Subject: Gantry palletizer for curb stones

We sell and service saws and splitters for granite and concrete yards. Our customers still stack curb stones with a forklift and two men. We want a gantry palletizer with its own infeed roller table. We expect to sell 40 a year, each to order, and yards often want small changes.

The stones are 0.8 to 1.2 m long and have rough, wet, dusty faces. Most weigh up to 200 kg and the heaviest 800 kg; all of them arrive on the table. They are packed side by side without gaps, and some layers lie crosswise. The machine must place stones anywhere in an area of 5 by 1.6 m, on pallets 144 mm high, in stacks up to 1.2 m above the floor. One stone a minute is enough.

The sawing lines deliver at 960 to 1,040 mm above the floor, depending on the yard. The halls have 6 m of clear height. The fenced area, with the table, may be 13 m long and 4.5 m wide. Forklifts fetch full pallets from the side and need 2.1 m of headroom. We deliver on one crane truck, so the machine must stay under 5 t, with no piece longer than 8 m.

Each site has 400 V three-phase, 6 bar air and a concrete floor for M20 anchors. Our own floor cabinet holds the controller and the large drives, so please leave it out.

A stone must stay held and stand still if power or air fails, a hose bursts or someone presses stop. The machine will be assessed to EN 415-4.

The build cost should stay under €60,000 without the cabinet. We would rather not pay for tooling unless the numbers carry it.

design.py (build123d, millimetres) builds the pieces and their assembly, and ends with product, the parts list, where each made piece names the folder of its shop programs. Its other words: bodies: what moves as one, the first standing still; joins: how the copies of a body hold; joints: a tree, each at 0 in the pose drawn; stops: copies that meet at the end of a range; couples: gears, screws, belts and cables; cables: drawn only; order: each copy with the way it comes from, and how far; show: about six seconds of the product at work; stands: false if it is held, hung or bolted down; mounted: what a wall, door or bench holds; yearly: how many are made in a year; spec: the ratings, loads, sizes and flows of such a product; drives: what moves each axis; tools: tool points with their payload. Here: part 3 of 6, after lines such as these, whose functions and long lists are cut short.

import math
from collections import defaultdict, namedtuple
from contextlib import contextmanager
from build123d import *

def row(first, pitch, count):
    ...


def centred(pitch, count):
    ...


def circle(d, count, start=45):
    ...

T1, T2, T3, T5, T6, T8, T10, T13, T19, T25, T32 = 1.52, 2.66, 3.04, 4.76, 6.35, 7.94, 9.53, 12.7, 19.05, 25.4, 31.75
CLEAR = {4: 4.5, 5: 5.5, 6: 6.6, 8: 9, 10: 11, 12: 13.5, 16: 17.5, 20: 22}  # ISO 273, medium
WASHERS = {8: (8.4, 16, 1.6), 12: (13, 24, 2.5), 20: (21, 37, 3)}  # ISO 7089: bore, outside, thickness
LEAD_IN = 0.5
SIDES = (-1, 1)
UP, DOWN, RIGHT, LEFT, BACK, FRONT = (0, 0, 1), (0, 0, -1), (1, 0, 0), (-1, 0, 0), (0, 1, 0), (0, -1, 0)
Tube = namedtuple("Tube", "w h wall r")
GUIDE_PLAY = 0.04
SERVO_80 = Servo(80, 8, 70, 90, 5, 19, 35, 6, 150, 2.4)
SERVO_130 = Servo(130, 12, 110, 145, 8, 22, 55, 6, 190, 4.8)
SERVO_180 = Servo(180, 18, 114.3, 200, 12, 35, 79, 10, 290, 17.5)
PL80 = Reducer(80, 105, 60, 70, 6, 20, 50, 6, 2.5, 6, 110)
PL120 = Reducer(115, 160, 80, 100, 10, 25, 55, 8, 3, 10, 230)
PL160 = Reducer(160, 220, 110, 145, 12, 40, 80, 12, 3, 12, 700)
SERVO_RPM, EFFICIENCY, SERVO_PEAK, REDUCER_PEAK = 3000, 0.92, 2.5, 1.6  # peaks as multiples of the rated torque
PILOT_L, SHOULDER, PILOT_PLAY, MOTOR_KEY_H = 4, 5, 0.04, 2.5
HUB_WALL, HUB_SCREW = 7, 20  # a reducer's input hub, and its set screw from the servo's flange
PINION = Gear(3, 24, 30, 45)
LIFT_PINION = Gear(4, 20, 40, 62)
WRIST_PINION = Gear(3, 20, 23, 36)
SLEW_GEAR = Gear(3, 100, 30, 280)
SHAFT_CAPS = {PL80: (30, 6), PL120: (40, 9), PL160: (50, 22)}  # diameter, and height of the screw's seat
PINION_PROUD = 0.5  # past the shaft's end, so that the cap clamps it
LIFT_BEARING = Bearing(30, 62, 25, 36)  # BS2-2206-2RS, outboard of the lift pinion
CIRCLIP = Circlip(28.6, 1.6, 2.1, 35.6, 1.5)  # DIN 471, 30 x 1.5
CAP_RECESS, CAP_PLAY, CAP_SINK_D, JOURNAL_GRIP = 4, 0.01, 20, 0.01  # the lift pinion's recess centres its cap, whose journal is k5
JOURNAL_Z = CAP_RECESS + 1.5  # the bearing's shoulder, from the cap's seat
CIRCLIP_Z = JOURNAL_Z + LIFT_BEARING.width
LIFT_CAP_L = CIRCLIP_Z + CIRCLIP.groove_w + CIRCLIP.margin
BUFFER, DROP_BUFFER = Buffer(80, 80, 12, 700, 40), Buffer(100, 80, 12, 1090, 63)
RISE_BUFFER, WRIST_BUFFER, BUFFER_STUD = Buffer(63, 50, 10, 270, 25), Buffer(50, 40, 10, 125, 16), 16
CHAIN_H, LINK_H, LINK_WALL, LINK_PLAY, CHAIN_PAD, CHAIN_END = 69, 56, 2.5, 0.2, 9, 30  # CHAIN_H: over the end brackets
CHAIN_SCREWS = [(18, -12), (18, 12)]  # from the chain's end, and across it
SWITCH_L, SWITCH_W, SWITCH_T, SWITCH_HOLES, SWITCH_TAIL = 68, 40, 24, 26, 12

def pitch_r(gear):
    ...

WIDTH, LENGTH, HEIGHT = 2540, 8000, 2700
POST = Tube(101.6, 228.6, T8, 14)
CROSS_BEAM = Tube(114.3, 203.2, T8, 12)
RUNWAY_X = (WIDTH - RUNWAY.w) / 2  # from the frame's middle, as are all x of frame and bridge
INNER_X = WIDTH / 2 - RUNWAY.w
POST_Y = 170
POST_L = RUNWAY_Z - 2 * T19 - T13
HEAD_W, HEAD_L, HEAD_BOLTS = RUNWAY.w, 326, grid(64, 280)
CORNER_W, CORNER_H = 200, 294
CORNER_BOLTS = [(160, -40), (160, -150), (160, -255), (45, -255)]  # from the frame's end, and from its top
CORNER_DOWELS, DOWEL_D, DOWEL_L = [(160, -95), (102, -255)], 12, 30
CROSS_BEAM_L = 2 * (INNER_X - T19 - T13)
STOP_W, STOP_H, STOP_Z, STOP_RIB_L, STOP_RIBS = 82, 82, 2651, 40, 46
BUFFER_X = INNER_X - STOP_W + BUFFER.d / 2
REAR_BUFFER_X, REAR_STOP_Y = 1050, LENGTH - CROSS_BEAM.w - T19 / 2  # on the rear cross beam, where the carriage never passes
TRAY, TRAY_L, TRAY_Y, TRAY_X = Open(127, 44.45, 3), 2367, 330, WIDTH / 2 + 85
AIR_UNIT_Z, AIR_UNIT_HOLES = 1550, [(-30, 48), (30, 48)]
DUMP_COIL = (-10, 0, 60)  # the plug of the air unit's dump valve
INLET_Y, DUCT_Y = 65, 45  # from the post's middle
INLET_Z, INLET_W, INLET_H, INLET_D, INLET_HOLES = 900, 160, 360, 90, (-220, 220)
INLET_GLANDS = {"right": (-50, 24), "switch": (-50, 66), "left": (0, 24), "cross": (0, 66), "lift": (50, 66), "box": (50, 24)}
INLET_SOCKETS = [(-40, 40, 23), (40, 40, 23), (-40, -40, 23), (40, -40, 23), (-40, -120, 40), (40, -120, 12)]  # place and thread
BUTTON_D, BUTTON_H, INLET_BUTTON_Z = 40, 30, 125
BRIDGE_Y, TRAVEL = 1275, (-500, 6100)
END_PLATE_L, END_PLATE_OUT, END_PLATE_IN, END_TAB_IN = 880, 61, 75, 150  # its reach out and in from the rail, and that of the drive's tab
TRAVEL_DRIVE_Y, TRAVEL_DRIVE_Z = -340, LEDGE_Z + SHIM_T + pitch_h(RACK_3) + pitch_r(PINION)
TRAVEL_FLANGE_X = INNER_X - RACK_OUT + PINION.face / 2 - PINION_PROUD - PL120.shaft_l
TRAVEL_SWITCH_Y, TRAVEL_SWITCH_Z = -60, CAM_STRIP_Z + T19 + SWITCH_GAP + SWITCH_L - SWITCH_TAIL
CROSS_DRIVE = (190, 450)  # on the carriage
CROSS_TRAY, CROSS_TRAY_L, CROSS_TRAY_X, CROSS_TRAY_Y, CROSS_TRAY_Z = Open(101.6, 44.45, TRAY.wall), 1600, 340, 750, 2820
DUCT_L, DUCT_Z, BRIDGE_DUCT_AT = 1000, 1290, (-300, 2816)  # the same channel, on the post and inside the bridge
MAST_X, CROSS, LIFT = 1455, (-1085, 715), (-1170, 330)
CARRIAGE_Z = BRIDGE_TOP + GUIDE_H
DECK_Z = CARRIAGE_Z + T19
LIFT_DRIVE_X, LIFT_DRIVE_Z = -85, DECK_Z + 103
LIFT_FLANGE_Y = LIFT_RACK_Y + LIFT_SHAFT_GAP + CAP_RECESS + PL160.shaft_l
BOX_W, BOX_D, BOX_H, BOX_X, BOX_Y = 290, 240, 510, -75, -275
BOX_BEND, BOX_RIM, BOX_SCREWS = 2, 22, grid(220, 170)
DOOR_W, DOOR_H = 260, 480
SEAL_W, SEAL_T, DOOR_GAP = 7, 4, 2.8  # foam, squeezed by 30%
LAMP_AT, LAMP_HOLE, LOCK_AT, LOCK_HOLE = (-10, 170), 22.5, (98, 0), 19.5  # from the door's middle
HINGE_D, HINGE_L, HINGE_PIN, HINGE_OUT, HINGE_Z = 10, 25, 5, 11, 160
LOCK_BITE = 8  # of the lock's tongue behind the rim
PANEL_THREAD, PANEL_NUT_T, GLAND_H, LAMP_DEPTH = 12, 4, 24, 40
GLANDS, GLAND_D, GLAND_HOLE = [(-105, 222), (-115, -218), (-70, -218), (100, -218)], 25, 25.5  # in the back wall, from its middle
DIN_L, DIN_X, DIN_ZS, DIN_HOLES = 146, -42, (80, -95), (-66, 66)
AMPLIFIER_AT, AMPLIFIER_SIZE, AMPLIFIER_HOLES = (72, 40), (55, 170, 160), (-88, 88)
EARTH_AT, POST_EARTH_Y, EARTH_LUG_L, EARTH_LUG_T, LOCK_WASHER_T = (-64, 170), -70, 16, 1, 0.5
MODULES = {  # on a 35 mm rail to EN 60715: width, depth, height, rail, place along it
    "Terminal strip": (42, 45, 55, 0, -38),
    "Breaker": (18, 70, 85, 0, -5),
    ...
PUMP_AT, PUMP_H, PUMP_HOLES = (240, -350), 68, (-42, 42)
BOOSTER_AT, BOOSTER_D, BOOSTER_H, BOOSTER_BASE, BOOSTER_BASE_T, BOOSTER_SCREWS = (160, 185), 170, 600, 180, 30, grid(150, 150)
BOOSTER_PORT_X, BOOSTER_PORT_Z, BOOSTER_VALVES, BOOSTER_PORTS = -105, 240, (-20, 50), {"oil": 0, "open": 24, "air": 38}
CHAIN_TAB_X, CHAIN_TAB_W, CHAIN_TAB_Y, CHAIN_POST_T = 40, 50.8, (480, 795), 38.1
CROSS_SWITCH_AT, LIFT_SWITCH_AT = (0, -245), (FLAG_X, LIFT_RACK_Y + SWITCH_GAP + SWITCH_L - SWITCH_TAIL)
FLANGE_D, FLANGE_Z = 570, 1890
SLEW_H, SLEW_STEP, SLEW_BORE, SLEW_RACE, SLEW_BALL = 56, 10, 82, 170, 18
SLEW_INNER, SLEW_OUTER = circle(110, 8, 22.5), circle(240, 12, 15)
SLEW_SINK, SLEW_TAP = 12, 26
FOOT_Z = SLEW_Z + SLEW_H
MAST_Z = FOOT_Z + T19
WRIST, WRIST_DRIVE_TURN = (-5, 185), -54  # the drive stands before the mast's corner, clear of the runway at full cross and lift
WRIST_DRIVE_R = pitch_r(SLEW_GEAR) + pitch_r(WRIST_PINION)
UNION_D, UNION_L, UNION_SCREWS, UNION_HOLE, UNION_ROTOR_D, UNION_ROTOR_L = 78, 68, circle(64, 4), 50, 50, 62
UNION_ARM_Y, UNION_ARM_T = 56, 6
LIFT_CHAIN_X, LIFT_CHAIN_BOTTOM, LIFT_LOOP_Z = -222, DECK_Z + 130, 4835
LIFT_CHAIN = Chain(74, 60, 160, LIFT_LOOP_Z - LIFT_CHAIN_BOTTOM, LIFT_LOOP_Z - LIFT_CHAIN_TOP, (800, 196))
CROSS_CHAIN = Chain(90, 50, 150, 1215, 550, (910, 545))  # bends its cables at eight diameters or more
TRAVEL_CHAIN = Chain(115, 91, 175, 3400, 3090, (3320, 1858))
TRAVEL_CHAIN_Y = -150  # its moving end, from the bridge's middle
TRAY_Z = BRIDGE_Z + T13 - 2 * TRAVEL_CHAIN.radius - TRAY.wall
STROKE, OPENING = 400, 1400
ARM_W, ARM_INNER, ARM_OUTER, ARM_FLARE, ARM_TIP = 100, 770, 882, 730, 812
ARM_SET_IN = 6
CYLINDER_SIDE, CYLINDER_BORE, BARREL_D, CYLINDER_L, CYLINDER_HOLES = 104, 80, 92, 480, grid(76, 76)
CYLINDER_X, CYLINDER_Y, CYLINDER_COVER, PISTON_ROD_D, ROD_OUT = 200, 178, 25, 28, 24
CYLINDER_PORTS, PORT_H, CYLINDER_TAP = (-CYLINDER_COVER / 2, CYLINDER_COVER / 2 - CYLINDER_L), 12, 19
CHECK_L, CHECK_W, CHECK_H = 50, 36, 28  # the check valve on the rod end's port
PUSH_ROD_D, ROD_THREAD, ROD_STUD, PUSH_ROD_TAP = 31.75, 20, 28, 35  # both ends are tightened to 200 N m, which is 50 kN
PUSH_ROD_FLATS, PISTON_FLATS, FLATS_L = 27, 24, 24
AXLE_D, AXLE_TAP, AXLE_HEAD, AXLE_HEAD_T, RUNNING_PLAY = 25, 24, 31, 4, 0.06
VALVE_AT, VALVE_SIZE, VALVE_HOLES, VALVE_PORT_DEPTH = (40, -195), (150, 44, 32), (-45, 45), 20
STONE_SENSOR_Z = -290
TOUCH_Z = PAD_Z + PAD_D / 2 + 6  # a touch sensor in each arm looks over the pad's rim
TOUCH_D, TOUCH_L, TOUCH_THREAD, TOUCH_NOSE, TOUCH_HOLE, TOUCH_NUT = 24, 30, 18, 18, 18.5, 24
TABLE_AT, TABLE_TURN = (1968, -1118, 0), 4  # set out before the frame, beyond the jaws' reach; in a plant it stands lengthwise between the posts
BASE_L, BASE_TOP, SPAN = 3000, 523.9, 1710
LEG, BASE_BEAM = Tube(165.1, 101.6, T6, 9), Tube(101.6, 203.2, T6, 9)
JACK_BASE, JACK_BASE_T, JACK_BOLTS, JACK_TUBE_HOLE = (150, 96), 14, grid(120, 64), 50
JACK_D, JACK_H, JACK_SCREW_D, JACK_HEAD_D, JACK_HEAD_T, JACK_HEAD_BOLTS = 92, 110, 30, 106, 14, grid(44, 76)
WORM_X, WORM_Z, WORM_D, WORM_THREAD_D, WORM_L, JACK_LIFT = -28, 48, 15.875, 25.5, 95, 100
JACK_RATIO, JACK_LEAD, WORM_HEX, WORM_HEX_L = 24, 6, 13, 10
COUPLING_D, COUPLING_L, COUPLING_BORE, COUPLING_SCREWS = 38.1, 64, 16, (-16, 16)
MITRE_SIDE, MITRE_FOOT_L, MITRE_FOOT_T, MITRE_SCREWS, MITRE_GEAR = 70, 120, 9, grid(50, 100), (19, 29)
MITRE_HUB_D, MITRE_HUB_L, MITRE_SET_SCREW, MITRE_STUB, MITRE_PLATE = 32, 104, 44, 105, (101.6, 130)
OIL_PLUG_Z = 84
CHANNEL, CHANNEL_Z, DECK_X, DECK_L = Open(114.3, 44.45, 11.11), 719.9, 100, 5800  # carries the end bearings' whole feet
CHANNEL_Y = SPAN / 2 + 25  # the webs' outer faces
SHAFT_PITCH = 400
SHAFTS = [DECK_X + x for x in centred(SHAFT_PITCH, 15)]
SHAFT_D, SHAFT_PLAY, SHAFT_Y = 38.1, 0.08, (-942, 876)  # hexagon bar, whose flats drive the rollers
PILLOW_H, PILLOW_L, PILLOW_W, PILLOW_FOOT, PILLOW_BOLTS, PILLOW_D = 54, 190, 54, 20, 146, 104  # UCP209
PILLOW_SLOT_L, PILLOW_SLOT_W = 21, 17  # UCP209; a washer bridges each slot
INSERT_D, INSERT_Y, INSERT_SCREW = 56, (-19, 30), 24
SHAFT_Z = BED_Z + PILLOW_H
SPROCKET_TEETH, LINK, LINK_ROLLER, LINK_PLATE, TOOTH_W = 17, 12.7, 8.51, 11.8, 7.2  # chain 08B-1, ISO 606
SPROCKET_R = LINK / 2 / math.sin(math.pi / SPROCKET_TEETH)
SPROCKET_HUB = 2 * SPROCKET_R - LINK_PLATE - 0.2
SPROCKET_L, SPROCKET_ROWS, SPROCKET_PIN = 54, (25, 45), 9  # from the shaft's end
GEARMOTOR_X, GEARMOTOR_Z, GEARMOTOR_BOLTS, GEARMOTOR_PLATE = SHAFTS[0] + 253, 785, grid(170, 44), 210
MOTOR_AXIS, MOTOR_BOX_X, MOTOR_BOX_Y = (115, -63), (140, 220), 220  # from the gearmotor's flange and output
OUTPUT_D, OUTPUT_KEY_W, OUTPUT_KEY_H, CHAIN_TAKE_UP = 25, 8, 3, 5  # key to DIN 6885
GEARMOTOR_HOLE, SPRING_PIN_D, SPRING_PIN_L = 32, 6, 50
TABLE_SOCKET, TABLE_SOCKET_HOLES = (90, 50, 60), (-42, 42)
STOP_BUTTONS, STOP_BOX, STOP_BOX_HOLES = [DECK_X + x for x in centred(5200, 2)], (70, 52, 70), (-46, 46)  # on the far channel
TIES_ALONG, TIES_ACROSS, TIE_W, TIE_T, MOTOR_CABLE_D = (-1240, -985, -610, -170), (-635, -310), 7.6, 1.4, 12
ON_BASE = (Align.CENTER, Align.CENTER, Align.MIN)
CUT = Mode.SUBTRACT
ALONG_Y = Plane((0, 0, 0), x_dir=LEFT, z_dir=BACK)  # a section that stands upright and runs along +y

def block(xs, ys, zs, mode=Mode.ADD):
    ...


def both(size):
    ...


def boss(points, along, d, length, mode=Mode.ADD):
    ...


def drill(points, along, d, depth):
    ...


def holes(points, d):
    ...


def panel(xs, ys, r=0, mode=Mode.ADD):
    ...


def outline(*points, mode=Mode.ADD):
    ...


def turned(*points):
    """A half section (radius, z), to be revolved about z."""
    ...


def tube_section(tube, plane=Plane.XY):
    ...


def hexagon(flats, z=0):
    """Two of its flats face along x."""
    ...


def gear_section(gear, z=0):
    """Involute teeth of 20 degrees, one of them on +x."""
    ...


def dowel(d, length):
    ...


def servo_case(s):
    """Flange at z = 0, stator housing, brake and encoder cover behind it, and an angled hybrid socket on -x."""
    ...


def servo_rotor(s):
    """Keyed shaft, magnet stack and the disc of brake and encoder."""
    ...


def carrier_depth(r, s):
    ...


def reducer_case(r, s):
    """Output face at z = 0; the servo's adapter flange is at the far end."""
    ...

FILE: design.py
def reducer_input(r, s):
    """Sun shaft with the keyed hub that takes the servo's shaft."""
    with BuildPart() as sun:
        boss([(0, 0, 8 - r.length)], UP, s.shaft_d + 2 * HUB_WALL, r.length - 8 - carrier_depth(r, s))
        drill([(0, 0, -r.length)], UP, s.shaft_d + 0.02, s.shaft_l + 2)
        block((0, s.shaft_d / 2 + MOTOR_KEY_H + 0.3), both(s.key), (-r.length, s.shaft_l - r.length), CUT)
        drill([(0, 0, HUB_SCREW - r.length)], BACK, 6, s.flange)
    return sun.part


def reducer_output(r, s):
    """Planet carrier and shaft, with its key to DIN 6885 and a tapped centre."""
    with BuildPart() as shaft:
        boss([(0, 0, 0)], UP, r.shaft_d - 0.02, r.shaft_l)
        chamfer(shaft.edges().sort_by(Axis.Z)[-1], LEAD_IN)
        boss([(0, 0, SHOULDER)], DOWN, r.shaft_d + 10, 30)
        boss([(0, 0, -20.1)], DOWN, 0.65 * r.d, carrier_depth(r, s) - 20.2)
        block((0, r.shaft_d / 2 + r.key_h), both(r.key_w - 0.02), (SHOULDER + 4, r.shaft_l - 4))
        drill([(0, 0, r.shaft_l)], DOWN, r.end_screw, 2.5 * r.end_screw)
    return shaft.part


def keyed_pinion(gear, r, rim=0):
    """Drawn where it sits on the reducer's shaft. rim: how far its teeth reach past the cap's seat."""
    end = r.shaft_l + PINION_PROUD + rim
    with BuildPart() as pinion:
        extrude(gear_section(gear, end - gear.face), gear.face, dir=UP)
        boss([(0, 0, SHOULDER)], UP, gear.hub, end - SHOULDER)
        drill([(0, 0, 0)], UP, r.shaft_d, end)
        block((0, r.shaft_d / 2 + r.key_h + 0.3), both(r.key_w), (0, end), CUT)
    return pinion.part


def make_servo():
    return servo_case(SERVO_130)


def make_rotor():
    return servo_rotor(SERVO_130)


def make_travel_reducer():
    return reducer_case(PL120, SERVO_130)


def make_travel_sun():
    return reducer_input(PL120, SERVO_130)


def make_travel_output():
    return reducer_output(PL120, SERVO_130)


def make_cross_reducer():
    return reducer_case(PL120, SERVO_130)


def make_cross_sun():
    return reducer_input(PL120, SERVO_130)


def make_cross_output():
    return reducer_output(PL120, SERVO_130)


def make_pinion():
    return keyed_pinion(PINION, PL120)


def make_lift_servo():
    return servo_case(SERVO_180)


def make_lift_rotor():
    return servo_rotor(SERVO_180)


def make_lift_reducer():
    return reducer_case(PL160, SERVO_180)


def make_lift_sun():
    return reducer_input(PL160, SERVO_180)


def make_lift_output():
    return reducer_output(PL160, SERVO_180)


def make_lift_pinion():
    with BuildPart() as pinion:
        add(keyed_pinion(LIFT_PINION, PL160, CAP_RECESS))
        drill([(0, 0, PL160.shaft_l + PINION_PROUD)], UP, SHAFT_CAPS[PL160][0], CAP_RECESS)
    return pinion.part


def roller_race(play):
    """The half section of the lift bearing's inner ring; its rollers are drawn as a rib, and the seals with the outer ring."""
    r, crown, width, seal = LIFT_BEARING.shoulder / 2 + 1 + play, LIFT_BEARING.d / 2 - 4 + play, LIFT_BEARING.width, 3 - play
    return turned((0, 0), (r, 0), (r, seal), (crown, seal), (crown, width - seal), (r, width - seal), (r, width), (0, width))


def make_lift_bearing_inner():
    with BuildPart() as inner:
        revolve(roller_race(0), Axis.Z)
        drill([(0, 0, 0)], UP, LIFT_BEARING.bore, LIFT_BEARING.width)
    return inner.part


def make_lift_bearing_outer():
    with BuildPart() as outer:
        Cylinder(LIFT_BEARING.d / 2, LIFT_BEARING.width, align=ON_BASE)
        revolve(roller_race(GUIDE_PLAY), Axis.Z, mode=CUT)
    return outer.part


def make_circlip():
    """Its lugs are left off"""
    with BuildPart() as clip:
        with BuildSketch():
            Circle(CIRCLIP.d / 2)
            holes([(0, 0)], CIRCLIP.groove_d)
            panel((0, CIRCLIP.d), both(2 * CIRCLIP.t), mode=CUT)
        extrude(amount=CIRCLIP.t)
    return clip.part


def make_wrist_servo():
    return servo_case(SERVO_80)


def make_wrist_rotor():
    return servo_rotor(SERVO_80)


def make_wrist_reducer():
    return reducer_case(PL80, SERVO_80)


def make_wrist_sun():
    return reducer_input(PL80, SERVO_80)


def make_wrist_output():
    return reducer_output(PL80, SERVO_80)


def make_wrist_pinion():
    return keyed_pinion(WRIST_PINION, PL80)


def raceway(play):
    """The inner ring's half section; its row of balls is drawn as a rib."""
    r, mid, ball = SLEW_RACE / 2 + play, SLEW_H / 2, SLEW_BALL / 2
    return turned((0, 0), (r, 0), (r, mid - ball), (r + ball, mid), (r, mid + ball), (r, SLEW_H), (0, SLEW_H))


def make_slewing_inner():
    with BuildPart() as inner:
        revolve(raceway(0), Axis.Z)
        drill([(0, 0, 0)], UP, 2 * SLEW_RACE, SLEW_STEP)
        drill([(0, 0, 0)], UP, SLEW_BORE, SLEW_H)
        drill([(x, y, 0) for x, y in SLEW_INNER], UP, CLEAR[10], SLEW_H)
        drill([(x, y, SLEW_STEP) for x, y in SLEW_INNER], UP, 18, SLEW_SINK)
    return inner.part


def make_slewing_outer():
    top = SLEW_H - SLEW_STEP
    with BuildPart() as outer:
        extrude(gear_section(SLEW_GEAR, top - SLEW_GEAR.face).rotate(Axis.Z, 180 / SLEW_GEAR.teeth), SLEW_GEAR.face, dir=UP)
        boss([(0, 0, 0)], UP, SLEW_GEAR.hub, top)
        revolve(raceway(GUIDE_PLAY), Axis.Z, mode=CUT)
        drill([(x, y, 0) for x, y in SLEW_OUTER], UP, 12, SLEW_TAP)
    return outer.part


def make_rotary_union():
    """Hangs under z = 0, with its ports on top."""
    with BuildPart() as housing:
        boss([(0, 0, 0)], DOWN, UNION_D, UNION_L)
        drill([(0, 0, -10)], DOWN, UNION_ROTOR_D - 10 + RUNNING_PLAY, UNION_L)
        drill([(0, 0, -10)], DOWN, UNION_ROTOR_D + 1, 10)
        drill([(x, y, 0) for x, y in UNION_SCREWS], DOWN, CLEAR[5], UNION_L)
    return housing.part


def make_union_rotor():
    """Its ports face -y, and an arm ties it to the gripper's flange."""
    under = FLANGE_Z - FOOT_Z
    with BuildPart() as rotor:
        boss([(0, 0, -10.1)], DOWN, UNION_ROTOR_D, 9.8)
        boss([(0, 0, -11)], DOWN, UNION_ROTOR_D - 10, UNION_L)
        boss([(0, 0, -UNION_L - 1)], DOWN, UNION_ROTOR_D, UNION_ROTOR_L)
        block(both(16), (0, UNION_ARM_Y + 8), (under - UNION_ARM_T, under))
        drill([(0, UNION_ARM_Y, under)], DOWN, CLEAR[6], UNION_ARM_T)
    return rotor.part


def make_cylinder():
    """Rod end at z = 0. The ports are on +x, where a pilot pipe from the tail's port opens the check valve."""
    top, (_, tail) = CYLINDER_SIDE / 2, CYLINDER_PORTS
    with BuildPart() as barrel:
        boss([(0, 0, 0)], DOWN, BARREL_D, CYLINDER_L)
        boss([(x, y, 0) for x, y in CYLINDER_HOLES], DOWN, 10, CYLINDER_L)
        with BuildSketch(Plane.XY, Plane.XY.offset(CYLINDER_COVER - CYLINDER_L)):
            RectangleRounded(CYLINDER_SIDE, CYLINDER_SIDE, 8)
        extrude(amount=-CYLINDER_COVER)
        block((top, top + CHECK_H), both(CHECK_W), (-CHECK_L, 0))
        boss([(top, 0, tail)], RIGHT, 22, PORT_H)
        boss([(top + 3, 7, tail)], UP, 4, -tail - CHECK_L)
        drill([(0, 0, -CYLINDER_COVER)], DOWN, CYLINDER_BORE, CYLINDER_L - 2 * CYLINDER_COVER)
        drill([(0, 0, 0)], DOWN, PISTON_ROD_D + RUNNING_PLAY, CYLINDER_COVER)
        drill([(x, y, 0) for x, y in CYLINDER_HOLES], DOWN, 10, CYLINDER_TAP)
        drill([(x, y, -CYLINDER_L) for x, y in CYLINDER_HOLES], UP, 10, CYLINDER_TAP)
    return barrel.part


def make_piston():
    """The rod ends in spanner flats and a stud with a rolled thread."""
    end = ROD_OUT + STROKE
    with BuildPart() as piston:
        boss([(0, 0, -CYLINDER_COVER)], DOWN, CYLINDER_BORE - RUNNING_PLAY, CYLINDER_L - 2 * CYLINDER_COVER - STROKE)
        boss([(0, 0, -CYLINDER_COVER)], UP, PISTON_ROD_D, CYLINDER_COVER + end)
        boss([(0, 0, end)], UP, ROD_THREAD, ROD_STUD)
        for side in SIDES:
            block((side * PISTON_FLATS / 2, side * PISTON_ROD_D), both(PISTON_ROD_D), (end - 18, end - 5), CUT)
    return piston.part


def make_booster():
    """Oil tank, air piston and ram in one column, with the valves and ports on -x."""
    with BuildPart() as booster:
        with BuildSketch():
            RectangleRounded(BOOSTER_BASE, BOOSTER_BASE, 10)
            holes(BOOSTER_SCREWS, CLEAR[10])
        extrude(amount=BOOSTER_BASE_T)
        Cylinder(BOOSTER_D / 2, BOOSTER_H, align=ON_BASE)
        boss([(0, 0, z) for z in (BOOSTER_PORT_Z + 70, BOOSTER_H)], DOWN, BOOSTER_BASE, BOOSTER_BASE_T)
        block((BOOSTER_PORT_X, 0), BOOSTER_VALVES, (BOOSTER_PORT_Z - 30, BOOSTER_PORT_Z + 110))
    return booster.part


def make_valve():
    """Hangs under z = 0: body, two solenoids and three ports."""
    length, width, height = VALVE_SIZE
    with BuildPart() as valve:
        block(both(length - 36), both(width), (-height, 0))
        block(both(length), both(width - 14), (2 - height, -4))
        boss([(x, -width / 2, -height / 2) for x in (-25, 0, 25)], FRONT, 16, 12)
        drill([(x, 0, 0) for x in VALVE_HOLES], DOWN, CLEAR[5], height)
    return valve.part


def buffer(size):
    with BuildPart() as part:
        Cylinder(size.d / 2, size.length, align=ON_BASE)
        fillet(part.edges().sort_by(Axis.Z)[-1], 5)
        boss([(0, 0, 0)], DOWN, size.thread, BUFFER_STUD)
    return part.part


def make_buffer():
    return buffer(BUFFER)


def make_drop_buffer():
    return buffer(DROP_BUFFER)


def make_rise_buffer():
    return buffer(RISE_BUFFER)


def make_wrist_buffer():
    return buffer(WRIST_BUFFER)


def block_sensor():
    """Lies on z = 0, and its cable leaves at +y. Its head looks along -y; that of the cross switch is turned to +z."""
    with BuildPart() as sensor:
        with BuildSketch():
            panel(both(SWITCH_W), (SWITCH_TAIL - SWITCH_L, SWITCH_TAIL), 4)
            holes([(x, 0) for x in both(SWITCH_HOLES)], CLEAR[5])
        extrude(amount=SWITCH_T)
    return sensor.part


def make_axis_switch():
    return block_sensor()


def make_stone_sensor():
    return block_sensor()


def make_touch_sensor():
    """Its threaded nose looks along -z, and its cable leaves at the back."""
    with BuildPart() as sensor:
        Cylinder(TOUCH_D / 2, TOUCH_L, align=ON_BASE)
        boss([(0, 0, 0)], DOWN, TOUCH_THREAD, TOUCH_NOSE)
        chamfer(sensor.edges().sort_by(Axis.Z)[0], LEAD_IN)
    return sensor.part


def make_touch_sensor_nut():
    return panel_nut(TOUCH_THREAD, TOUCH_NUT)


def chain_links(chain, start, end, width, height, bar_sides=SIDES):
    """The links from start to end, measured along the chain from its fixed end. The loop turns about z, and both
    runs go toward -x, the fixed one on -y. The loop's legs slide in the runs as the loop rolls on"""
    r, half = chain.radius, height / 2

    def along(s, out):
        turn = min(max(s - chain.fixed, 0) / r, math.pi)
        run = min(s - chain.fixed, 0) - max(s - chain.fixed - math.pi * r, 0)
        return (run + (r + out) * math.sin(turn), -(r + out) * math.cos(turn))

    links = [(start + end) / 2 + s for s in centred(chain.pitch, int((end - start) / chain.pitch))]
    pivots = [s + chain.pitch / 2 for s in links[:-1]]
    crowns = [(s, half) for s in links if 0 < s - chain.fixed < math.pi * r]
    edge = sorted([(start, half), *crowns, *[(s + ds, half - notch) for s in pivots for ds, notch in ((-7, 0), (0, 11), (7, 0))], (end, half)])
    band = Wire.make_polygon([along(s, out) for s, out in edge] + [along(s, -out) for s, out in edge[::-1]])
    side = Face(band, [Wire.make_circle(7, Plane((*along(s, 0), 0))) for s in pivots])
    bars = [Face(Wire.make_polygon([along(s + ds, k * (half - down)) for ds, down in ((-13, 0.5), (13, 0.5), (13, LINK_WALL), (-13, LINK_WALL))]))
            for s in links for k in bar_sides]
    add([Solid.extrude(Pos(0, 0, k * width / 2) * side, (0, 0, -k * LINK_WALL)) for k in SIDES]
        + [Solid.extrude(Pos(0, 0, (LINK_WALL - width) / 2) * bar, (0, 0, width - LINK_WALL)) for bar in bars])


def chain_end(chain, run):
    """run: -1 for the fixed run, 1 for the moving one."""
    return (-chain.moving if run > 0 else -chain.fixed), run * chain.radius


def chain_run(chain, run, length):
    x, y = chain_end(chain, run)
    total = chain.fixed + math.pi * chain.radius + chain.moving
    with BuildPart() as part:
        if run < 0:
            chain_links(chain, 0, length, chain.w, LINK_H)
        else:
            chain_links(chain, total - length, total, chain.w, LINK_H, bar_sides=[1])
        with Locations(*[(x + CHAIN_END / 2, y + side * (CHAIN_H - CHAIN_PAD) / 2) for side in SIDES]):
            Box(CHAIN_END, CHAIN_PAD, chain.w)
        with Locations(*[Plane(mouth, z_dir=along).location for mouth, along in chain_taps(chain, run)]):
            Cylinder(3, CHAIN_PAD, align=ON_BASE, mode=CUT)
    return part.part


def chain_loop(chain, nested=1):
    inside = 2 * nested * (LINK_WALL + LINK_PLAY)
    with BuildPart() as loop:
        chain_links(chain, chain.fixed - chain.legs[0], chain.fixed + math.pi * chain.radius + chain.legs[1], chain.w - inside, LINK_H - inside)
    return loop.part


def chain_taps(chain, run):
    """The threaded bushes in both faces of an end bracket."""
    end, y = chain_end(chain, run)
    return [((end + x, y + side * CHAIN_H / 2, z), (0, -side, 0)) for side in SIDES for x, z in CHAIN_SCREWS]


def make_travel_chain():
    return chain_run(TRAVEL_CHAIN, -1, TRAVEL_CHAIN.fixed + TRAVEL[0] / 2)


def make_travel_chain_loop():
    return chain_loop(TRAVEL_CHAIN)


def make_travel_chain_end():
    return chain_run(TRAVEL_CHAIN, 1, TRAVEL_CHAIN.moving / 2)


def make_cross_chain():
    return chain_run(CROSS_CHAIN, -1, CROSS_CHAIN.fixed + CROSS[0] / 2)


def make_cross_chain_loop():
    return chain_loop(CROSS_CHAIN)


def make_cross_chain_end():
    return chain_run(CROSS_CHAIN, 1, CROSS_CHAIN.moving)


def make_lift_chain():
    return chain_run(LIFT_CHAIN, -1, LIFT_CHAIN.fixed + LIFT[0] / 2)


def make_lift_chain_loop():
    return chain_loop(LIFT_CHAIN, nested=2)


def lift_links(nested, bar_sides):
    """They run out between the loop and the moving end as the mast sinks"""
    start, inside = LIFT_CHAIN.fixed + math.pi * LIFT_CHAIN.radius, 2 * nested * (LINK_WALL + LINK_PLAY)
    with BuildPart() as links:
        chain_links(LIFT_CHAIN, start, start + LIFT_CHAIN.legs[1], LIFT_CHAIN.w - inside, LINK_H - inside, bar_sides)
    return links.part


def make_lift_chain_upper():
    """Its first link is cut back, where it runs into the bend."""
    with BuildPart() as links:
        add(lift_links(3, SIDES))
        block((-LIFT_CHAIN.pitch, 0), (LIFT_CHAIN.radius + 10, LIFT_CHAIN.radius + LINK_H), both(LIFT_CHAIN.w), CUT)
    return links.part


def make_lift_chain_lower():
    return lift_links(1, [1])


def make_lift_chain_end():
    return chain_run(LIFT_CHAIN, 1, LIFT_CHAIN.moving)


def make_air_unit():
    """Lockable shut-off, filter, regulator, dump valve and lubricator on a wall bracket at x = 0."""
    with BuildPart() as unit:
        block((-4, 0), both(90), (-20, 60))
        block((-64, -4), both(170), both(44))
        boss([(-36, y, -22) for y in (-52, 52)], DOWN, 52, 105)
        fillet(unit.edges().group_by(Axis.Z)[0], 15)
        boss([(-36, y, -127) for y in (-52, 52)], DOWN, 12, 16)
        boss([(-38, 62, 22)], UP, 40, 80)
        boss([(-38, -62, 22)], UP, 22, 28)
        boss([(-64, 52, 0)], LEFT, 42, 18)
        block((-40, -5), both(28), (22, DUMP_COIL[2]))
        drill([(0, y, z) for y, z in AIR_UNIT_HOLES], LEFT, CLEAR[6], 4)
    return unit.part


def mushroom(y, z):
    """An emergency stop button on a face that looks along +y."""
    boss([(0, y, z)], BACK, 22, BUTTON_H)
    boss([(0, y + BUTTON_H, z)], FRONT, BUTTON_D, 14)


def make_inlet_box():
    """On a post's side at y = 0: a gland on top for each cable, and a keyed socket on its face for each of the cabinet's."""
    with BuildPart() as box:
        block(both(40), (0, 4), (INLET_HOLES[0] - 10, INLET_HOLES[1] + 10))
        block(both(INLET_W), (0, INLET_D), both(INLET_H))
        boss([(x, y, INLET_H / 2) for x, y in INLET_GLANDS.values()], UP, GLAND_D + 5, GLAND_H)
        for x, z, d in INLET_SOCKETS:
            boss([(x, INLET_D, z)], BACK, d, 20)
            drill([(x, INLET_D + 20, z)], FRONT, d - 4, 15)
            block((x - 1, x + 1), (INLET_D, INLET_D + 20), (z + d / 2 - 3.5, z + d / 2 - 1))
        mushroom(INLET_D, INLET_BUTTON_Z)
        drill([(0, 0, z) for z in INLET_HOLES], BACK, CLEAR[6], 4)
    return box.part


def make_stop_button():
    width, depth, height = STOP_BOX
    with BuildPart() as box:
        block((STOP_BOX_HOLES[0] - 10, STOP_BOX_HOLES[1] + 10), (0, 4), both(30))
        block(both(width), (0, depth), both(height))
        mushroom(depth, 0)
        drill([(x, 0, 0) for x in STOP_BOX_HOLES], BACK, CLEAR[6], 4)
    return box.part


def make_grease_pump():
    with BuildPart() as pump:
        block((-14, 14), both(104), (0, 4))
        with BuildSketch():
            panel((-14, 90), both(64), 8)
        extrude(amount=PUMP_H)
        boss([(55, 0, PUMP_H)], UP, 50, 14)
        drill([(0, y, 0) for y in PUMP_HOLES], UP, CLEAR[6], 4)
    return pump.part


def panel_nut(d, flats=None):
    with BuildPart() as nut:
        with BuildSketch():
            RegularPolygon((flats or d + 5) / 2, 6, major_radius=False)
            holes([(0, 0)], d)
        extrude(amount=PANEL_NUT_T)
    return nut.part


def make_gland():
    with BuildPart() as gland:
        with BuildSketch():
            RegularPolygon(15, 6, major_radius=False)
        extrude(amount=6)
        boss([(0, 0, GLAND_H)], DOWN, 28, GLAND_H)
        boss([(0, 0, 0)], DOWN, GLAND_D, PANEL_THREAD)
        drill([(0, 0, GLAND_H)], DOWN, 20, GLAND_H + PANEL_THREAD)
    return gland.part


def make_gland_nut():
    return panel_nut(GLAND_D)


def make_lamp():
    with BuildPart() as lamp:
        Cylinder(17, 26, align=ON_BASE)
        fillet(lamp.edges().sort_by(Axis.Z)[-1], 8)
        boss([(0, 0, 0)], DOWN, LAMP_HOLE - 0.5, LAMP_DEPTH)
    return lamp.part


def make_lamp_nut():
    return panel_nut(LAMP_HOLE - 0.5)


def make_lock():
    with BuildPart() as lock:
        with BuildSketch():
            SlotOverall(80, 26, rotation=90)
        extrude(amount=5)
        boss([(0, 0, 0)], DOWN, LOCK_HOLE - 0.5, PANEL_THREAD)
        drill([(0, 0, 5)], DOWN, 10 + RUNNING_PLAY, PANEL_THREAD + 5)
    return lock.part


def make_lock_spindle():
    with BuildPart() as spindle:
        boss([(0, 0, 5.1)], DOWN, 10, PANEL_THREAD + 5.2)
        boss([(0, 0, 5.1)], UP, 16, 3)
        block(both(4), both(16), (8, 18))
        block(both(7), both(7), (-PANEL_THREAD - 3, -PANEL_THREAD))
        drill([(0, 0, -PANEL_THREAD - 3)], UP, 4, 10)
    return spindle.part


def make_lock_cam():
    """Its ramped tip rides up behind the box's rim, and draws the door onto the seal."""
    back, tip = -PANEL_THREAD - 0.1, BOX_W / 2 - BOX_RIM + LOCK_BITE - LOCK_AT[0]
    rim = -T2 - DOOR_GAP - T1 - 0.05
    with BuildPart() as cam:
        block((-9, tip), both(18), (back - 4, back))
        with BuildSketch(Plane.YZ.offset(tip)):
            outline((-9, back), (9, back), (2, rim), (-2, rim))
        extrude(amount=-7)
        block(both(7.05), both(7.05), (-PANEL_THREAD - 3, back), CUT)
        drill([(0, 0, back)], DOWN, CLEAR[4], 4)
    return cam.part


def make_lock_nut():
    return panel_nut(LOCK_HOLE - 0.5)


def make_door_seal():
    with BuildPart() as seal:
        with BuildSketch():
            RectangleRounded(DOOR_W, DOOR_H, 4)
            Rectangle(DOOR_W - 2 * SEAL_W, DOOR_H - 2 * SEAL_W, mode=CUT)
        extrude(amount=SEAL_T)
    return seal.part


def make_hinge_eye():
    with BuildPart() as half:
        Cylinder(HINGE_D / 2, HINGE_L)
        block((0, HINGE_D / 2), (0, HINGE_OUT), both(HINGE_L))
        Cylinder(HINGE_PIN / 2, HINGE_L, mode=CUT)
    return half.part


def make_hinge_pin():
    return dowel(HINGE_PIN, 2 * HINGE_L)


def make_hinge_socket():
    with BuildPart() as half:
        Cylinder(HINGE_D / 2, HINGE_L)
        block((0, HINGE_D + 14), (0, HINGE_OUT - T2 - DOOR_GAP), both(HINGE_L))
        Cylinder((HINGE_PIN + RUNNING_PLAY) / 2, HINGE_L, mode=CUT)
    return half.part


def make_din_rail():
    """Top-hat rail 35 x 7.5 to EN 60715, along x on z = 0."""
    with BuildPart() as rail:
        with BuildSketch(Plane.YZ):
            panel(both(27), (0, 7.5))
            panel(both(35), (6.5, 7.5))
            panel(both(25), (1, 7.5), mode=CUT)
        extrude(amount=DIN_L / 2, both=True)
        drill([(x, 0, 0) for x in DIN_HOLES], UP, CLEAR[4], 1)
    return rail.part


def make_earth_lug():
    with BuildPart() as lug:
        with BuildSketch():
            Circle(4.5)
            panel(both(4), (-EARTH_LUG_L, 0))
            holes([(0, 0)], CLEAR[4])
        extrude(amount=EARTH_LUG_T)
        boss([(0, -EARTH_LUG_L, 2.5)], BACK, 4.5, 8)
    return lug.part

def make_lock_washer():
    """Toothed, DIN 6797 A 4.3."""
    with BuildPart() as washer:
        with BuildSketch():
            Circle(4)
            holes([(0, 0)], 4.3)
            with PolarLocations(4, 8):
                Rectangle(2, 1, mode=CUT)
        extrude(amount=LOCK_WASHER_T)
    return washer.part


def rail_module(name):
    """Its foot hooks behind both lips of the top-hat rail; the steps at its ends carry the terminals."""
    width, depth, height = MODULES[name][:3]
    with BuildPart() as module:
        with BuildSketch(Plane.YZ):
            panel(both(height), (3, 0.75 * depth))
            panel(both(0.55 * height), (3, depth))
            panel(both(35.1), (6.45, 7.5), mode=CUT)
            panel(both(34), (3, 7.5), mode=CUT)
        extrude(amount=width / 2, both=True)
    return module.part


def make_terminal_strip():
    return rail_module("Terminal strip")


def make_breaker():
    return rail_module("Breaker")


def make_power_supply():
    return rail_module("Power supply")


def make_bus_coupler():
    return rail_module("Bus coupler")


def make_safety_relay():
    return rail_module("Safety relay")


def make_wrist_amplifier():
    width, depth, height = AMPLIFIER_SIZE
    with BuildPart() as drive:
        block(both(width), both(height + 30), (0, 4))
        block(both(width), both(height), (0, depth))
        for z in row(12, 10, 8):
            block((width / 2 - 12, width / 2), both(height), (z, z + 6), CUT)
        drill([(0, y, 0) for y in AMPLIFIER_HOLES], UP, CLEAR[4], 4)
    return drive.part


JACK_TOP = CHANNEL_Z - T13 - BASE_TOP
JACK_COLLAR = (-JACK_LIFT - 10, -JACK_LIFT)


def make_jack():
    with BuildPart() as jack:
        with BuildSketch():
            RectangleRounded(*JACK_BASE, 10)
            holes(JACK_BOLTS, CLEAR[10])
        extrude(amount=JACK_BASE_T)
        revolve(turned((0, 0), (JACK_D / 2, 0), (JACK_D / 2, JACK_H - 20), (JACK_D / 2 + 2, JACK_H - 20), (JACK_D / 2 + 2, JACK_H - 10),
                       (30, JACK_H - 8), (30, JACK_H), (0, JACK_H)), Axis.Z)
        boss([(WORM_X, -55, WORM_Z)], BACK, 34, 110)
        boss([(0, 0, OIL_PLUG_Z)], LEFT, 14, JACK_D / 2 + 12)
        boss([(-JACK_D / 2 - 12, 0, OIL_PLUG_Z)], LEFT, 22, 10)
        boss([(0, 0, 0)], DOWN, JACK_TUBE_HOLE - 4, 4 - JACK_COLLAR[0])
        drill([(0, 0, 0)], UP, JACK_SCREW_D + RUNNING_PLAY, JACK_H)
        drill([(0, 0, 0)], DOWN, JACK_SCREW_D + 10, -JACK_COLLAR[0])
        drill([(WORM_X, -55, WORM_Z)], BACK, WORM_D + RUNNING_PLAY, 110)
        drill([(WORM_X, -18, WORM_Z)], BACK, WORM_THREAD_D + 1, 36)
    return jack.part


def make_jack_screw():
    """Lifting screw with its stop collar, bellows and head flange."""
    top, under = JACK_TOP, JACK_TOP - JACK_HEAD_T
    folds = [(32 - 5 * (k % 2), z) for k, z in enumerate(row(JACK_H + 1, (under - JACK_H - 1) / 10, 11))]
    with BuildPart() as screw:
        revolve(turned((0, JACK_COLLAR[0]), (JACK_SCREW_D / 2 + 4, JACK_COLLAR[0]), (JACK_SCREW_D / 2 + 4, JACK_COLLAR[1]),
                       (JACK_SCREW_D / 2, JACK_COLLAR[1]), (JACK_SCREW_D / 2, JACK_H + 1), *folds,
                       (JACK_HEAD_D / 2, under), (JACK_HEAD_D / 2, top), (0, top)), Axis.Z)
        drill([(x, y, top) for x, y in JACK_HEAD_BOLTS], DOWN, 8, JACK_HEAD_T)
    return screw.part


def make_jack_worm():
    with BuildPart() as worm:
        Cylinder(WORM_D / 2, 2 * (WORM_L - WORM_HEX_L))
        extrude(hexagon(WORM_HEX), WORM_L, both=True)  # for a socket wrench
        Cylinder(WORM_THREAD_D / 2, 35.8)
    return worm.part


def make_mitre_gearbox():
    """The origin lies where its shafts cross: the hollow one runs along y, the stub along +x."""
    sole = T13 - WORM_Z
    with BuildPart() as case:
        Box(MITRE_SIDE, MITRE_SIDE, MITRE_SIDE)
        block(both(MITRE_SIDE), both(MITRE_FOOT_L), (sole, sole + MITRE_FOOT_T))
        drill([(x, y, sole) for x, y in MITRE_SCREWS], UP, CLEAR[8], MITRE_FOOT_T)
        drill([(0, -MITRE_SIDE / 2, 0)], BACK, MITRE_HUB_D + RUNNING_PLAY, MITRE_SIDE)
        drill([(0, 0, 0)], RIGHT, WORM_D + RUNNING_PLAY, MITRE_SIDE)
        Box(*[2 * MITRE_GEAR[1] + 0.2] * 3, mode=CUT)
    return case.part


def mitre_gear():
    """Its teeth are drawn as their cone"""
    near, far = MITRE_GEAR
    revolve(turned((0, near), (near - 0.1, near), (far - 3.1, far - 3), (far - 3.1, far), (0, far)), Axis.Z)


def make_mitre_hub():
    with BuildPart() as hub:
        Cylinder(MITRE_HUB_D / 2, MITRE_HUB_L)
        mitre_gear()
        boss([(0, 0, -MITRE_GEAR[1])], UP, MITRE_HUB_D + 4, 3)
        Cylinder(COUPLING_BORE / 2, MITRE_HUB_L, mode=CUT)
        drill([(0, 0, z) for z in both(2 * MITRE_SET_SCREW)], RIGHT, 8, MITRE_HUB_D)
    return hub.part


def make_mitre_stub():
    with BuildPart() as stub:
        mitre_gear()
        boss([(0, 0, MITRE_STUB)], DOWN, WORM_D, MITRE_STUB - MITRE_GEAR[1])
    return stub.part


def make_pillow_block():
    """Its bore runs along y."""
    with BuildPart() as housing:
        with BuildSketch():
            RectangleRounded(PILLOW_L, PILLOW_W, 10)
            with Locations(*[(x, 0) for x in both(PILLOW_BOLTS)]):
                SlotOverall(PILLOW_SLOT_L, PILLOW_SLOT_W, mode=CUT)
        extrude(amount=PILLOW_FOOT)
        with BuildSketch(Plane.XZ):
            with Locations((0, PILLOW_H)):
                Circle(PILLOW_D / 2)
            outline((-44, 1), (44, 1), (PILLOW_D / 2 - 1, PILLOW_H), (1 - PILLOW_D / 2, PILLOW_H))
        extrude(amount=12, both=True)
        drill([(0, -PILLOW_W / 2, PILLOW_H)], BACK, INSERT_D + RUNNING_PLAY, PILLOW_W)
        drill([(0, -6, PILLOW_H)], BACK, INSERT_D + 11, 12)
    return housing.part


def make_bearing_insert():
    """Inner ring with its balls drawn as a rib, and a set screw hole on +x."""
    with BuildPart() as insert:
        boss([(0, 0, INSERT_Y[0])], UP, INSERT_D, INSERT_Y[1] - INSERT_Y[0])
        Cylinder(INSERT_D / 2 + 5, 11.8)
        extrude(hexagon(SHAFT_D + SHAFT_PLAY, INSERT_Y[0]), INSERT_Y[1] - INSERT_Y[0], mode=CUT)
        drill([(INSERT_D / 2, 0, INSERT_SCREW)], LEFT, 6, INSERT_D / 2)
    return insert.part


def sprocket_blank():
    with BuildPart() as sprocket:
        with BuildSketch(*[Plane.XY.offset(z - TOOTH_W / 2) for z in SPROCKET_ROWS]):
            Circle(SPROCKET_R + 2.5)
            with PolarLocations(SPROCKET_R + 1, SPROCKET_TEETH):
                Circle(LINK_ROLLER / 2 + 1, mode=CUT)
        extrude(amount=TOOTH_W)
        Cylinder(SPROCKET_HUB / 2, SPROCKET_L, align=ON_BASE)
    return sprocket.part


def make_sprocket():
    with BuildPart() as sprocket:
        add(sprocket_blank())
        extrude(hexagon(SHAFT_D + SHAFT_PLAY), SPROCKET_L, mode=CUT)
        drill([(SPROCKET_R, 0, SPROCKET_PIN)], LEFT, SPRING_PIN_D, 2 * SPROCKET_R)
    return sprocket.part


def make_drive_sprocket():
    with BuildPart() as sprocket:
        add(sprocket_blank())
        drill([(0, 0, 0)], UP, OUTPUT_D + 0.02, SPROCKET_L)
        block((0, OUTPUT_D / 2 + OUTPUT_KEY_H + 0.3), both(OUTPUT_KEY_W), (0, SPROCKET_L), CUT)
        drill([(0, 0, SPROCKET_PIN)], LEFT, 8, SPROCKET_R)
    return sprocket.part


def roller_chain(centres):
    """A loop round two sprockets on the x axis: side plates as two bands, rollers in the free runs"""
    inside = TOOTH_W / 2 + 0.4
    with BuildPart() as chain:
        with BuildSketch(Plane.XY.offset(inside), Plane.XY.offset(-inside - 3)):
            with Locations((centres / 2, 0)):
                SlotCenterToCenter(centres, 2 * SPROCKET_R + LINK_PLATE)
                SlotCenterToCenter(centres, 2 * SPROCKET_R - LINK_PLATE, mode=CUT)
        extrude(amount=3)
        with BuildSketch(Plane.XY.offset(-inside)):
            with Locations(*[(centres / 2 + x, y) for x in centred(LINK, int(centres / LINK) - 3) for y in both(2 * SPROCKET_R)]):
                Circle(LINK_ROLLER / 2)
        extrude(amount=2 * inside)
    return chain.part


def make_roller_chain():
    return roller_chain(SHAFT_PITCH)


def make_drive_chain():
    return roller_chain(math.hypot(GEARMOTOR_X - SHAFTS[0], GEARMOTOR_Z - SHAFT_Z))


GEARMOTOR_Y = CHANNEL.h + T10 - CHANNEL_Y


def make_gearmotor():
    """Slotted flange at y = 0, worm case behind it, and the motor along +x under the output's level."""
    with BuildPart() as case:
        with BuildSketch(ALONG_Y):
            Rectangle(GEARMOTOR_PLATE - 10, 76)
            with Locations(*GEARMOTOR_BOLTS):
                SlotCenterToCenter(CHAIN_TAKE_UP, CLEAR[8], mode=CUT)
        extrude(amount=10)
        with BuildSketch(ALONG_Y):
            panel(both(116), (-50, 55), 16)
        extrude(amount=60)
        with BuildSketch(ALONG_Y.offset(60)):
            panel(both(144), (-102, 72), 16)
        extrude(amount=110)
        boss([(72, *MOTOR_AXIS)], RIGHT, 80, 25)
        boss([(97, *MOTOR_AXIS)], RIGHT, 140, 220)
        block(MOTOR_BOX_X, (MOTOR_AXIS[0], MOTOR_BOX_Y), [MOTOR_AXIS[1] + z for z in both(76)])
        drill([(0, 0, 0)], BACK, OUTPUT_D + RUNNING_PLAY, 162)
        drill([(0, MOTOR_AXIS[0] - 15, 0)], BACK, 102, 30)
    return case.part


def make_gearmotor_shaft():
    """Keyed output shaft with the worm wheel."""
    flange = GEARMOTOR_Y - SHAFT_Y[0]
    with BuildPart() as shaft:
        Cylinder(OUTPUT_D / 2, flange + 160, align=ON_BASE)
        boss([(0, 0, flange + MOTOR_AXIS[0] - 14.9)], UP, 100, 29.8)
        block((0, OUTPUT_D / 2 + OUTPUT_KEY_H), both(OUTPUT_KEY_W - 0.02), (4, SPROCKET_L - 4))
    return shaft.part


def make_table_socket():
    length, depth, height = TABLE_SOCKET
    with BuildPart() as socket:
        block(both(30), (0, 4), both(height + 44))
        block(both(length), (0, depth), both(height))
        drill([(length / 2, depth / 2, 0)], LEFT, 40, 30)
        drill([(0, 0, z) for z in TABLE_SOCKET_HOLES], BACK, CLEAR[6], 4)
    return socket.part


def make_cable_tie():
    """Round a base beam along x and the motor's cable on its +y side."""
    def loop(grow):
        reach = BASE_BEAM.w / 2 + MOTOR_CABLE_D + 1 + grow
        RectangleRounded(BASE_BEAM.w + 2 * grow, BASE_BEAM.h + 2 * grow, BASE_BEAM.r + grow, mode=Mode.ADD if grow else CUT)
        flat = BASE_BEAM.h / 2 - BASE_BEAM.r
        outline((0, -flat), (BASE_BEAM.w / 2 + grow, -flat), (reach, -5), (reach, 5), (BASE_BEAM.w / 2 + grow, flat), (0, flat),
                mode=Mode.ADD if grow else CUT)

    with BuildPart() as tie:
        with BuildSketch(Plane.YZ):
            loop(TIE_T)
            loop(0)
        extrude(amount=TIE_W / 2, both=True)
    return tie.part


def make_leg_tie():
    with BuildPart() as tie:
        extrude(tube_section(Tube(LEG.w + 2 * TIE_T, LEG.h + 2 * TIE_T, TIE_T, LEG.r + TIE_T)), TIE_W / 2, both=True)
    return tie.part


# ================================================================ Assembly: each copy's place, body, joins and turn in the order
PLACES, BODIES, JOINS, JOINTS, COUPLES, DRIVES, STOPS = defaultdict(list), {"frame": []}, [], [], [], [], []
ORDER = []
_steps, _bodies, _frames = [ORDER], ["frame"], [Location()]


def at(x=0, y=0, z=0, x_dir=None, z_dir=UP):
    x_dir = x_dir or (BACK if abs(z_dir[0]) == 1 else RIGHT)
    return Plane((x, y, z), x_dir=x_dir, z_dir=z_dir).location


def point(x=0, y=0, z=0):
    return [round(v, 4) for v in (_frames[-1] * Pos(x, y, z)).position]


def way(direction):
    return [round(v, 7) for v in (_frames[-1] * Pos(*direction)).position - _frames[-1].position]


@contextmanager
def on(body=None, frame=Location()):
    _bodies.append(body or _bodies[-1])
    _frames.append(_frames[-1] * frame)
    yield
    _bodies.pop()
    _frames.pop()


def put(names, comes=None, travel=60, path=None, **how):
    if path:
        how["path"] = [way(move) for move in path]
    _steps[-1].append({"put": list(names), **({"from": way(comes), "travel": travel} if comes else {}), **how})


@contextmanager
def group(name, comes=None, travel=100, path=None):
    """What is fitted inside is built aside, and then put on as one."""
    _steps.append([])
    yield
    steps = _steps.pop()
    _steps[-1].append({"group": name, "steps": steps})
    put(["@" + name], comes, travel, path)


def place(piece, *places):
    names = []
    for spot in places:
        PLACES[piece].append(_frames[-1] * spot)
        names.append(f"{piece}-{len(PLACES[piece])}")
    BODIES.setdefault(_bodies[-1], []).extend(names)
    return names


def fit(piece, places, comes=None, travel=60, **joins):
    """Places copies, puts them on in one step, and joins each to the copies named, as in weld=post."""
    names = place(piece, *(places if isinstance(places, list) else [places]))
    put(names, comes, travel)
    JOINS.extend([name, other, kind] for kind, others in joins.items() for other in others for name in names)
    return names


def pour(piece, places, onto):
    names = place(piece, *places)
    put(names, in_place="poured")
    JOINS.extend([name, *onto, "glue"] for name in names)


def screws(piece, points, head=UP, then=None):
    """then: the moves out from under what stands over their heads."""
    names, free = place(piece, *[at(*p, z_dir=head) for p in points]), int(piece.rpartition("x")[2]) + 1
    if then:
        put(names, path=[Vector(head) * free, *then])
    else:
        put(names, head, free)


def screws_on_washers(d, length, points, head=UP, kind="Screw"):
    fit("Small washer" if d == 8 else "Large washer", [at(*p, z_dir=head) for p in points], head, 10)
    screws(f"{kind} M{d}x{length}", [Vector(p) + Vector(head) * WASHERS[d][2] for p in points], head)


def joint(name, kind, base, moves, origin, axis, **more):
    JOINTS.append({"name": name, "type": kind, "on": base, "moves": moves, "at": point(*origin), "axis": way(axis), **more})


def couple(follows, drive, between, **more):
    COUPLES.append({"follows": follows, "drive": drive, "between": between, **more})


Drive = namedtuple("Drive", "servo reducer ratio plate motor gearing pinion flange_screw motor_screw end_screw")
TRAVEL_DRIVE = Drive(SERVO_130, PL120, 15, T13, ("Servo", "Rotor"), "Travel", "Pinion", "Screw M10x30", "Screw M8x30", "Sunk screw M10x30")
CROSS_SERVO = TRAVEL_DRIVE._replace(ratio=20, plate=T19, gearing="Cross", flange_screw="Screw M10x35")
LIFT_SERVO = Drive(SERVO_180, PL160, 40, T19, ("Lift servo", "Lift rotor"), "Lift", "Lift pinion", "Screw M12x40", "Screw M12x40", "Screw M12x50")
WRIST_SERVO = Drive(SERVO_80, PL80, 80, T19, ("Wrist servo", "Wrist rotor"), "Wrist", "Wrist pinion", "Screw M6x30", "Screw M5x16", "Sunk screw M6x20")


def fit_lift_journal(seat):
    """The inner ring is fast on the cap. The outer ring slides in the pedestal, since the reducer locates the shaft."""
    with on(frame=seat), group("lift journal", UP, 15):
        cap = fit("Lift pinion cap", at())
        inner = place("Lift bearing inner", at(z=JOURNAL_Z))
        with on("carriage"):
            put(inner + place("Lift bearing outer", at(z=JOURNAL_Z)), UP, LIFT_CAP_L)
        JOINS.append([*inner, *cap, "press"])
        fit("Circlip", at(z=CIRCLIP_Z), UP, 10, snap=cap)


def fit_pinion(name, drive):
    end = drive.reducer.shaft_l + PINION_PROUD
    with on(name + " pinion"):
        pinion = fit(drive.pinion, at(), UP, end)
        if drive is LIFT_SERVO:
            fit_lift_journal(at(z=end))
        else:
            fit(drive.pinion + " cap", at(z=end), UP, 15)
        screws(drive.end_screw, [(0, 0, end + SHAFT_CAPS[drive.reducer][1])])
    return pinion


def fit_reducer(name, drive, frame, pinion_last=False):
    """The frame lies on the reducer's face, z toward the pinion and x toward the rack."""
    r = drive.reducer
    with on(frame=frame):
        with group(name + " reducer", DOWN, r.shaft_l + 40):
            case = place(drive.gearing + " reducer", at())
            with on(name + " rotor"):
                sun = place(drive.gearing + " sun", at())
            with on(name + " pinion"):
                output = place(drive.gearing + " output", at())
            put(case + sun + output)
            pinion = None if pinion_last else fit_pinion(name, drive)
        screws(drive.flange_screw, [(x, y, drive.plate) for x, y in circle(r.circle, 4)])
        for part in (" pinion", " rotor"):
            joint(name + part, "hinge", _bodies[-1], name + part, (0, 0, 0), UP)
        couple(name + " rotor", name + " pinion", sun + output, ratio=drive.ratio, unit=True)
        return pinion or fit_pinion(name, drive)


def fit_servo(name, drive, frame):
    s = drive.servo
    with on(frame=frame * Pos(0, 0, -drive.reducer.length)):
        stator = place(drive.motor[0], at())
        with on(name + " rotor"):
            rotor = place(drive.motor[1], at())
        put(stator + rotor, DOWN, s.shaft_l + 5)
        fit(drive.motor_screw, [at(x, y, -s.flange_t, z_dir=DOWN) for x, y in circle(s.circle, 4)], DOWN, s.length + 30)
        with on(name + " rotor"):
            fit("Set screw M6x6", at(0, s.shaft_d / 2 + 6, HUB_SCREW, z_dir=BACK), BACK, s.flange)
    return stator + rotor


def per_mm(gear):
    return math.degrees(1 / pitch_r(gear))


def servo_axis(name, motor, drive, gear, wheel=None, motors=1):
    """What a servo and its reducer give at a rack, or at a wheel."""
    torque, limit = drive.servo.torque * drive.ratio * EFFICIENCY, drive.reducer.torque
    lever, turns = (wheel.teeth / gear.teeth,) * 2 if wheel else (motors * 1000 / pitch_r(gear), per_mm(gear))
    DRIVES.append({"joint": name, "by": motor, "rated": round(min(torque, limit) * lever, -1), "brake": True,
                   "peak": round(min(torque * SERVO_PEAK, limit * REDUCER_PEAK) * lever, -1), "speed": int(6 * SERVO_RPM / drive.ratio / turns)})


MIDDLE, BRIDGE, AXIS = Pos(WIDTH / 2, 0, 0), Pos(WIDTH / 2, BRIDGE_Y, 0), Pos(MAST_X, BRIDGE_Y, 0)
TABLE = Pos(*TABLE_AT) * Rot(0, 0, TABLE_TURN)
TRAVEL_LOOP = at(TRAY_X, TRAVEL_CHAIN_Y + TRAVEL_CHAIN.moving, TRAY_Z + TRAY.wall + CHAIN_H / 2 + TRAVEL_CHAIN.radius, BACK, RIGHT)
CROSS_LOOP = at(CHAIN_TAB_X + CROSS_CHAIN.moving, CROSS_TRAY_Y, CROSS_TRAY_Z + TRAY.wall + CHAIN_H / 2 + CROSS_CHAIN.radius, RIGHT, FRONT)
LIFT_LOOP = at(LIFT_CHAIN_X, LIFT_CHAIN.radius, LIFT_LOOP_Z, UP, RIGHT)
TRAVEL_FRAMES = {side: at(side * TRAVEL_FLANGE_X, TRAVEL_DRIVE_Y, TRAVEL_DRIVE_Z, DOWN, (side, 0, 0)) for side in SIDES}
CROSS_FRAME = at(*CROSS_DRIVE, DECK_Z, FRONT, DOWN)
LIFT_FRAME = at(LIFT_DRIVE_X, LIFT_FLANGE_Y, LIFT_DRIVE_Z, RIGHT, FRONT)
WRIST_FRAME = Rot(0, 0, WRIST_DRIVE_TURN) * at(WRIST_DRIVE_R, 0, MAST_Z, LEFT, DOWN)
TRAVEL_SWITCH = at(-RUNWAY_X - END_PLATE_OUT - T6, TRAVEL_SWITCH_Y, TRAVEL_SWITCH_Z, FRONT, LEFT)
CROSS_SWITCH, LIFT_SWITCH = (at(*spot, CARRIAGE_Z, LEFT, DOWN) for spot in (CROSS_SWITCH_AT, LIFT_SWITCH_AT))
STONE_SENSOR = at(ARM_OUTER - ARM_SET_IN, 0, STONE_SENSOR_Z, BACK, RIGHT)
TOUCH_SENSOR = at(ARM_INNER + ARM_SET_IN + T13, 0, TOUCH_Z, BACK, RIGHT)
POST_EARTH = at(RUNWAY_X + POST.w / 2, POST_Y + POST_EARTH_Y, INLET_Z, UP, RIGHT)
INLET = at(RUNWAY_X + POST.w / 2, POST_Y + INLET_Y, INLET_Z, FRONT)
RANGES = {"travel": TRAVEL, "cross": CROSS, "lift": LIFT}
HAND = {-1: "left", 1: "right"}
ENDS = ((0, 1), (LENGTH, -1))  # the frame's ends, and the way inward


def build_frame():
    for side in SIDES:
        x = side * RUNWAY_X
        for end, inward in ENDS:
            y = end + inward * POST_Y
            with group(f"post {HAND[side]} {end}", UP):
                foot = fit("Foot plate", at(x, y))
                post = fit("Service post" if (side, end) == (1, 0) else "Post", at(x, y, T19), UP, weld=foot)
                fit("Head plate", at(x, y, T19 + POST_L), UP, weld=post)
                if (side, end) == (1, 0):
                    fit("Cable duct", at(x + POST.w / 2 + CROSS_TRAY.h, y + DUCT_Y, DUCT_Z, UP, LEFT), RIGHT, weld=post)
        with group("runway " + HAND[side], UP):
            build_runway(side)
        screws("Bolt M16x30", [(x + a, end + inward * POST_Y + b, T19 + POST_L) for end, inward in ENDS for a, b in HEAD_BOLTS], DOWN)
    for end, inward in ENDS:
        with group(f"cross beam {end}", (0, -inward, 0), CORNER_W + 20):
            tube = fit("Cross beam", at(0, end + inward * CROSS_BEAM.w / 2, HEIGHT - CROSS_BEAM.h / 2))
            for side in SIDES:
                fit("Corner flange", at(side * (CROSS_BEAM_L + T13) / 2, end, HEIGHT, (0, inward, 0), (inward, 0, 0)), (side, 0, 0), weld=tube)
                if end == LENGTH:
                    fit("Travel stop", at(side * (REAR_BUFFER_X + INNER_X - BUFFER_X), REAR_STOP_Y, STOP_Z, (-side, 0, 0), BACK), FRONT, weld=tube)
        for side in SIDES:
            x = side * CROSS_BEAM_L / 2
            pad = f"Corner pad-{1 + (side > 0) * 2 + (end > 0)}"
            fit("Dowel", [at(x, end + inward * y, HEIGHT + z, z_dir=(side, 0, 0)) for y, z in CORNER_DOWELS], (-side, 0, 0), DOWEL_L + 1, press=[pad])
            screws("Bolt M16x30", [(x, end + inward * y, HEIGHT + z) for y, z in CORNER_BOLTS], (-side, 0, 0))
    fit("Air unit", at(RUNWAY_X - POST.w / 2, POST_Y, AIR_UNIT_Z), LEFT)
    screws("Screw M6x12", [(RUNWAY_X - POST.w / 2 - 4, POST_Y + y, AIR_UNIT_Z + z) for y, z in AIR_UNIT_HOLES], LEFT)
    with on(frame=INLET):
        fit("Inlet box", at(), BACK)
        screws("Screw M6x12", [(0, 4, z) for z in INLET_HOLES], BACK)
    fit_earth(POST_EARTH)


def fit_earth(frame):
    with on(frame=frame):
        fit("Earth lug", at(), UP)
        fit("Lock washer", at(z=EARTH_LUG_T), UP)
        screws("Screw M4x6", [(0, 0, EARTH_LUG_T + LOCK_WASHER_T)])
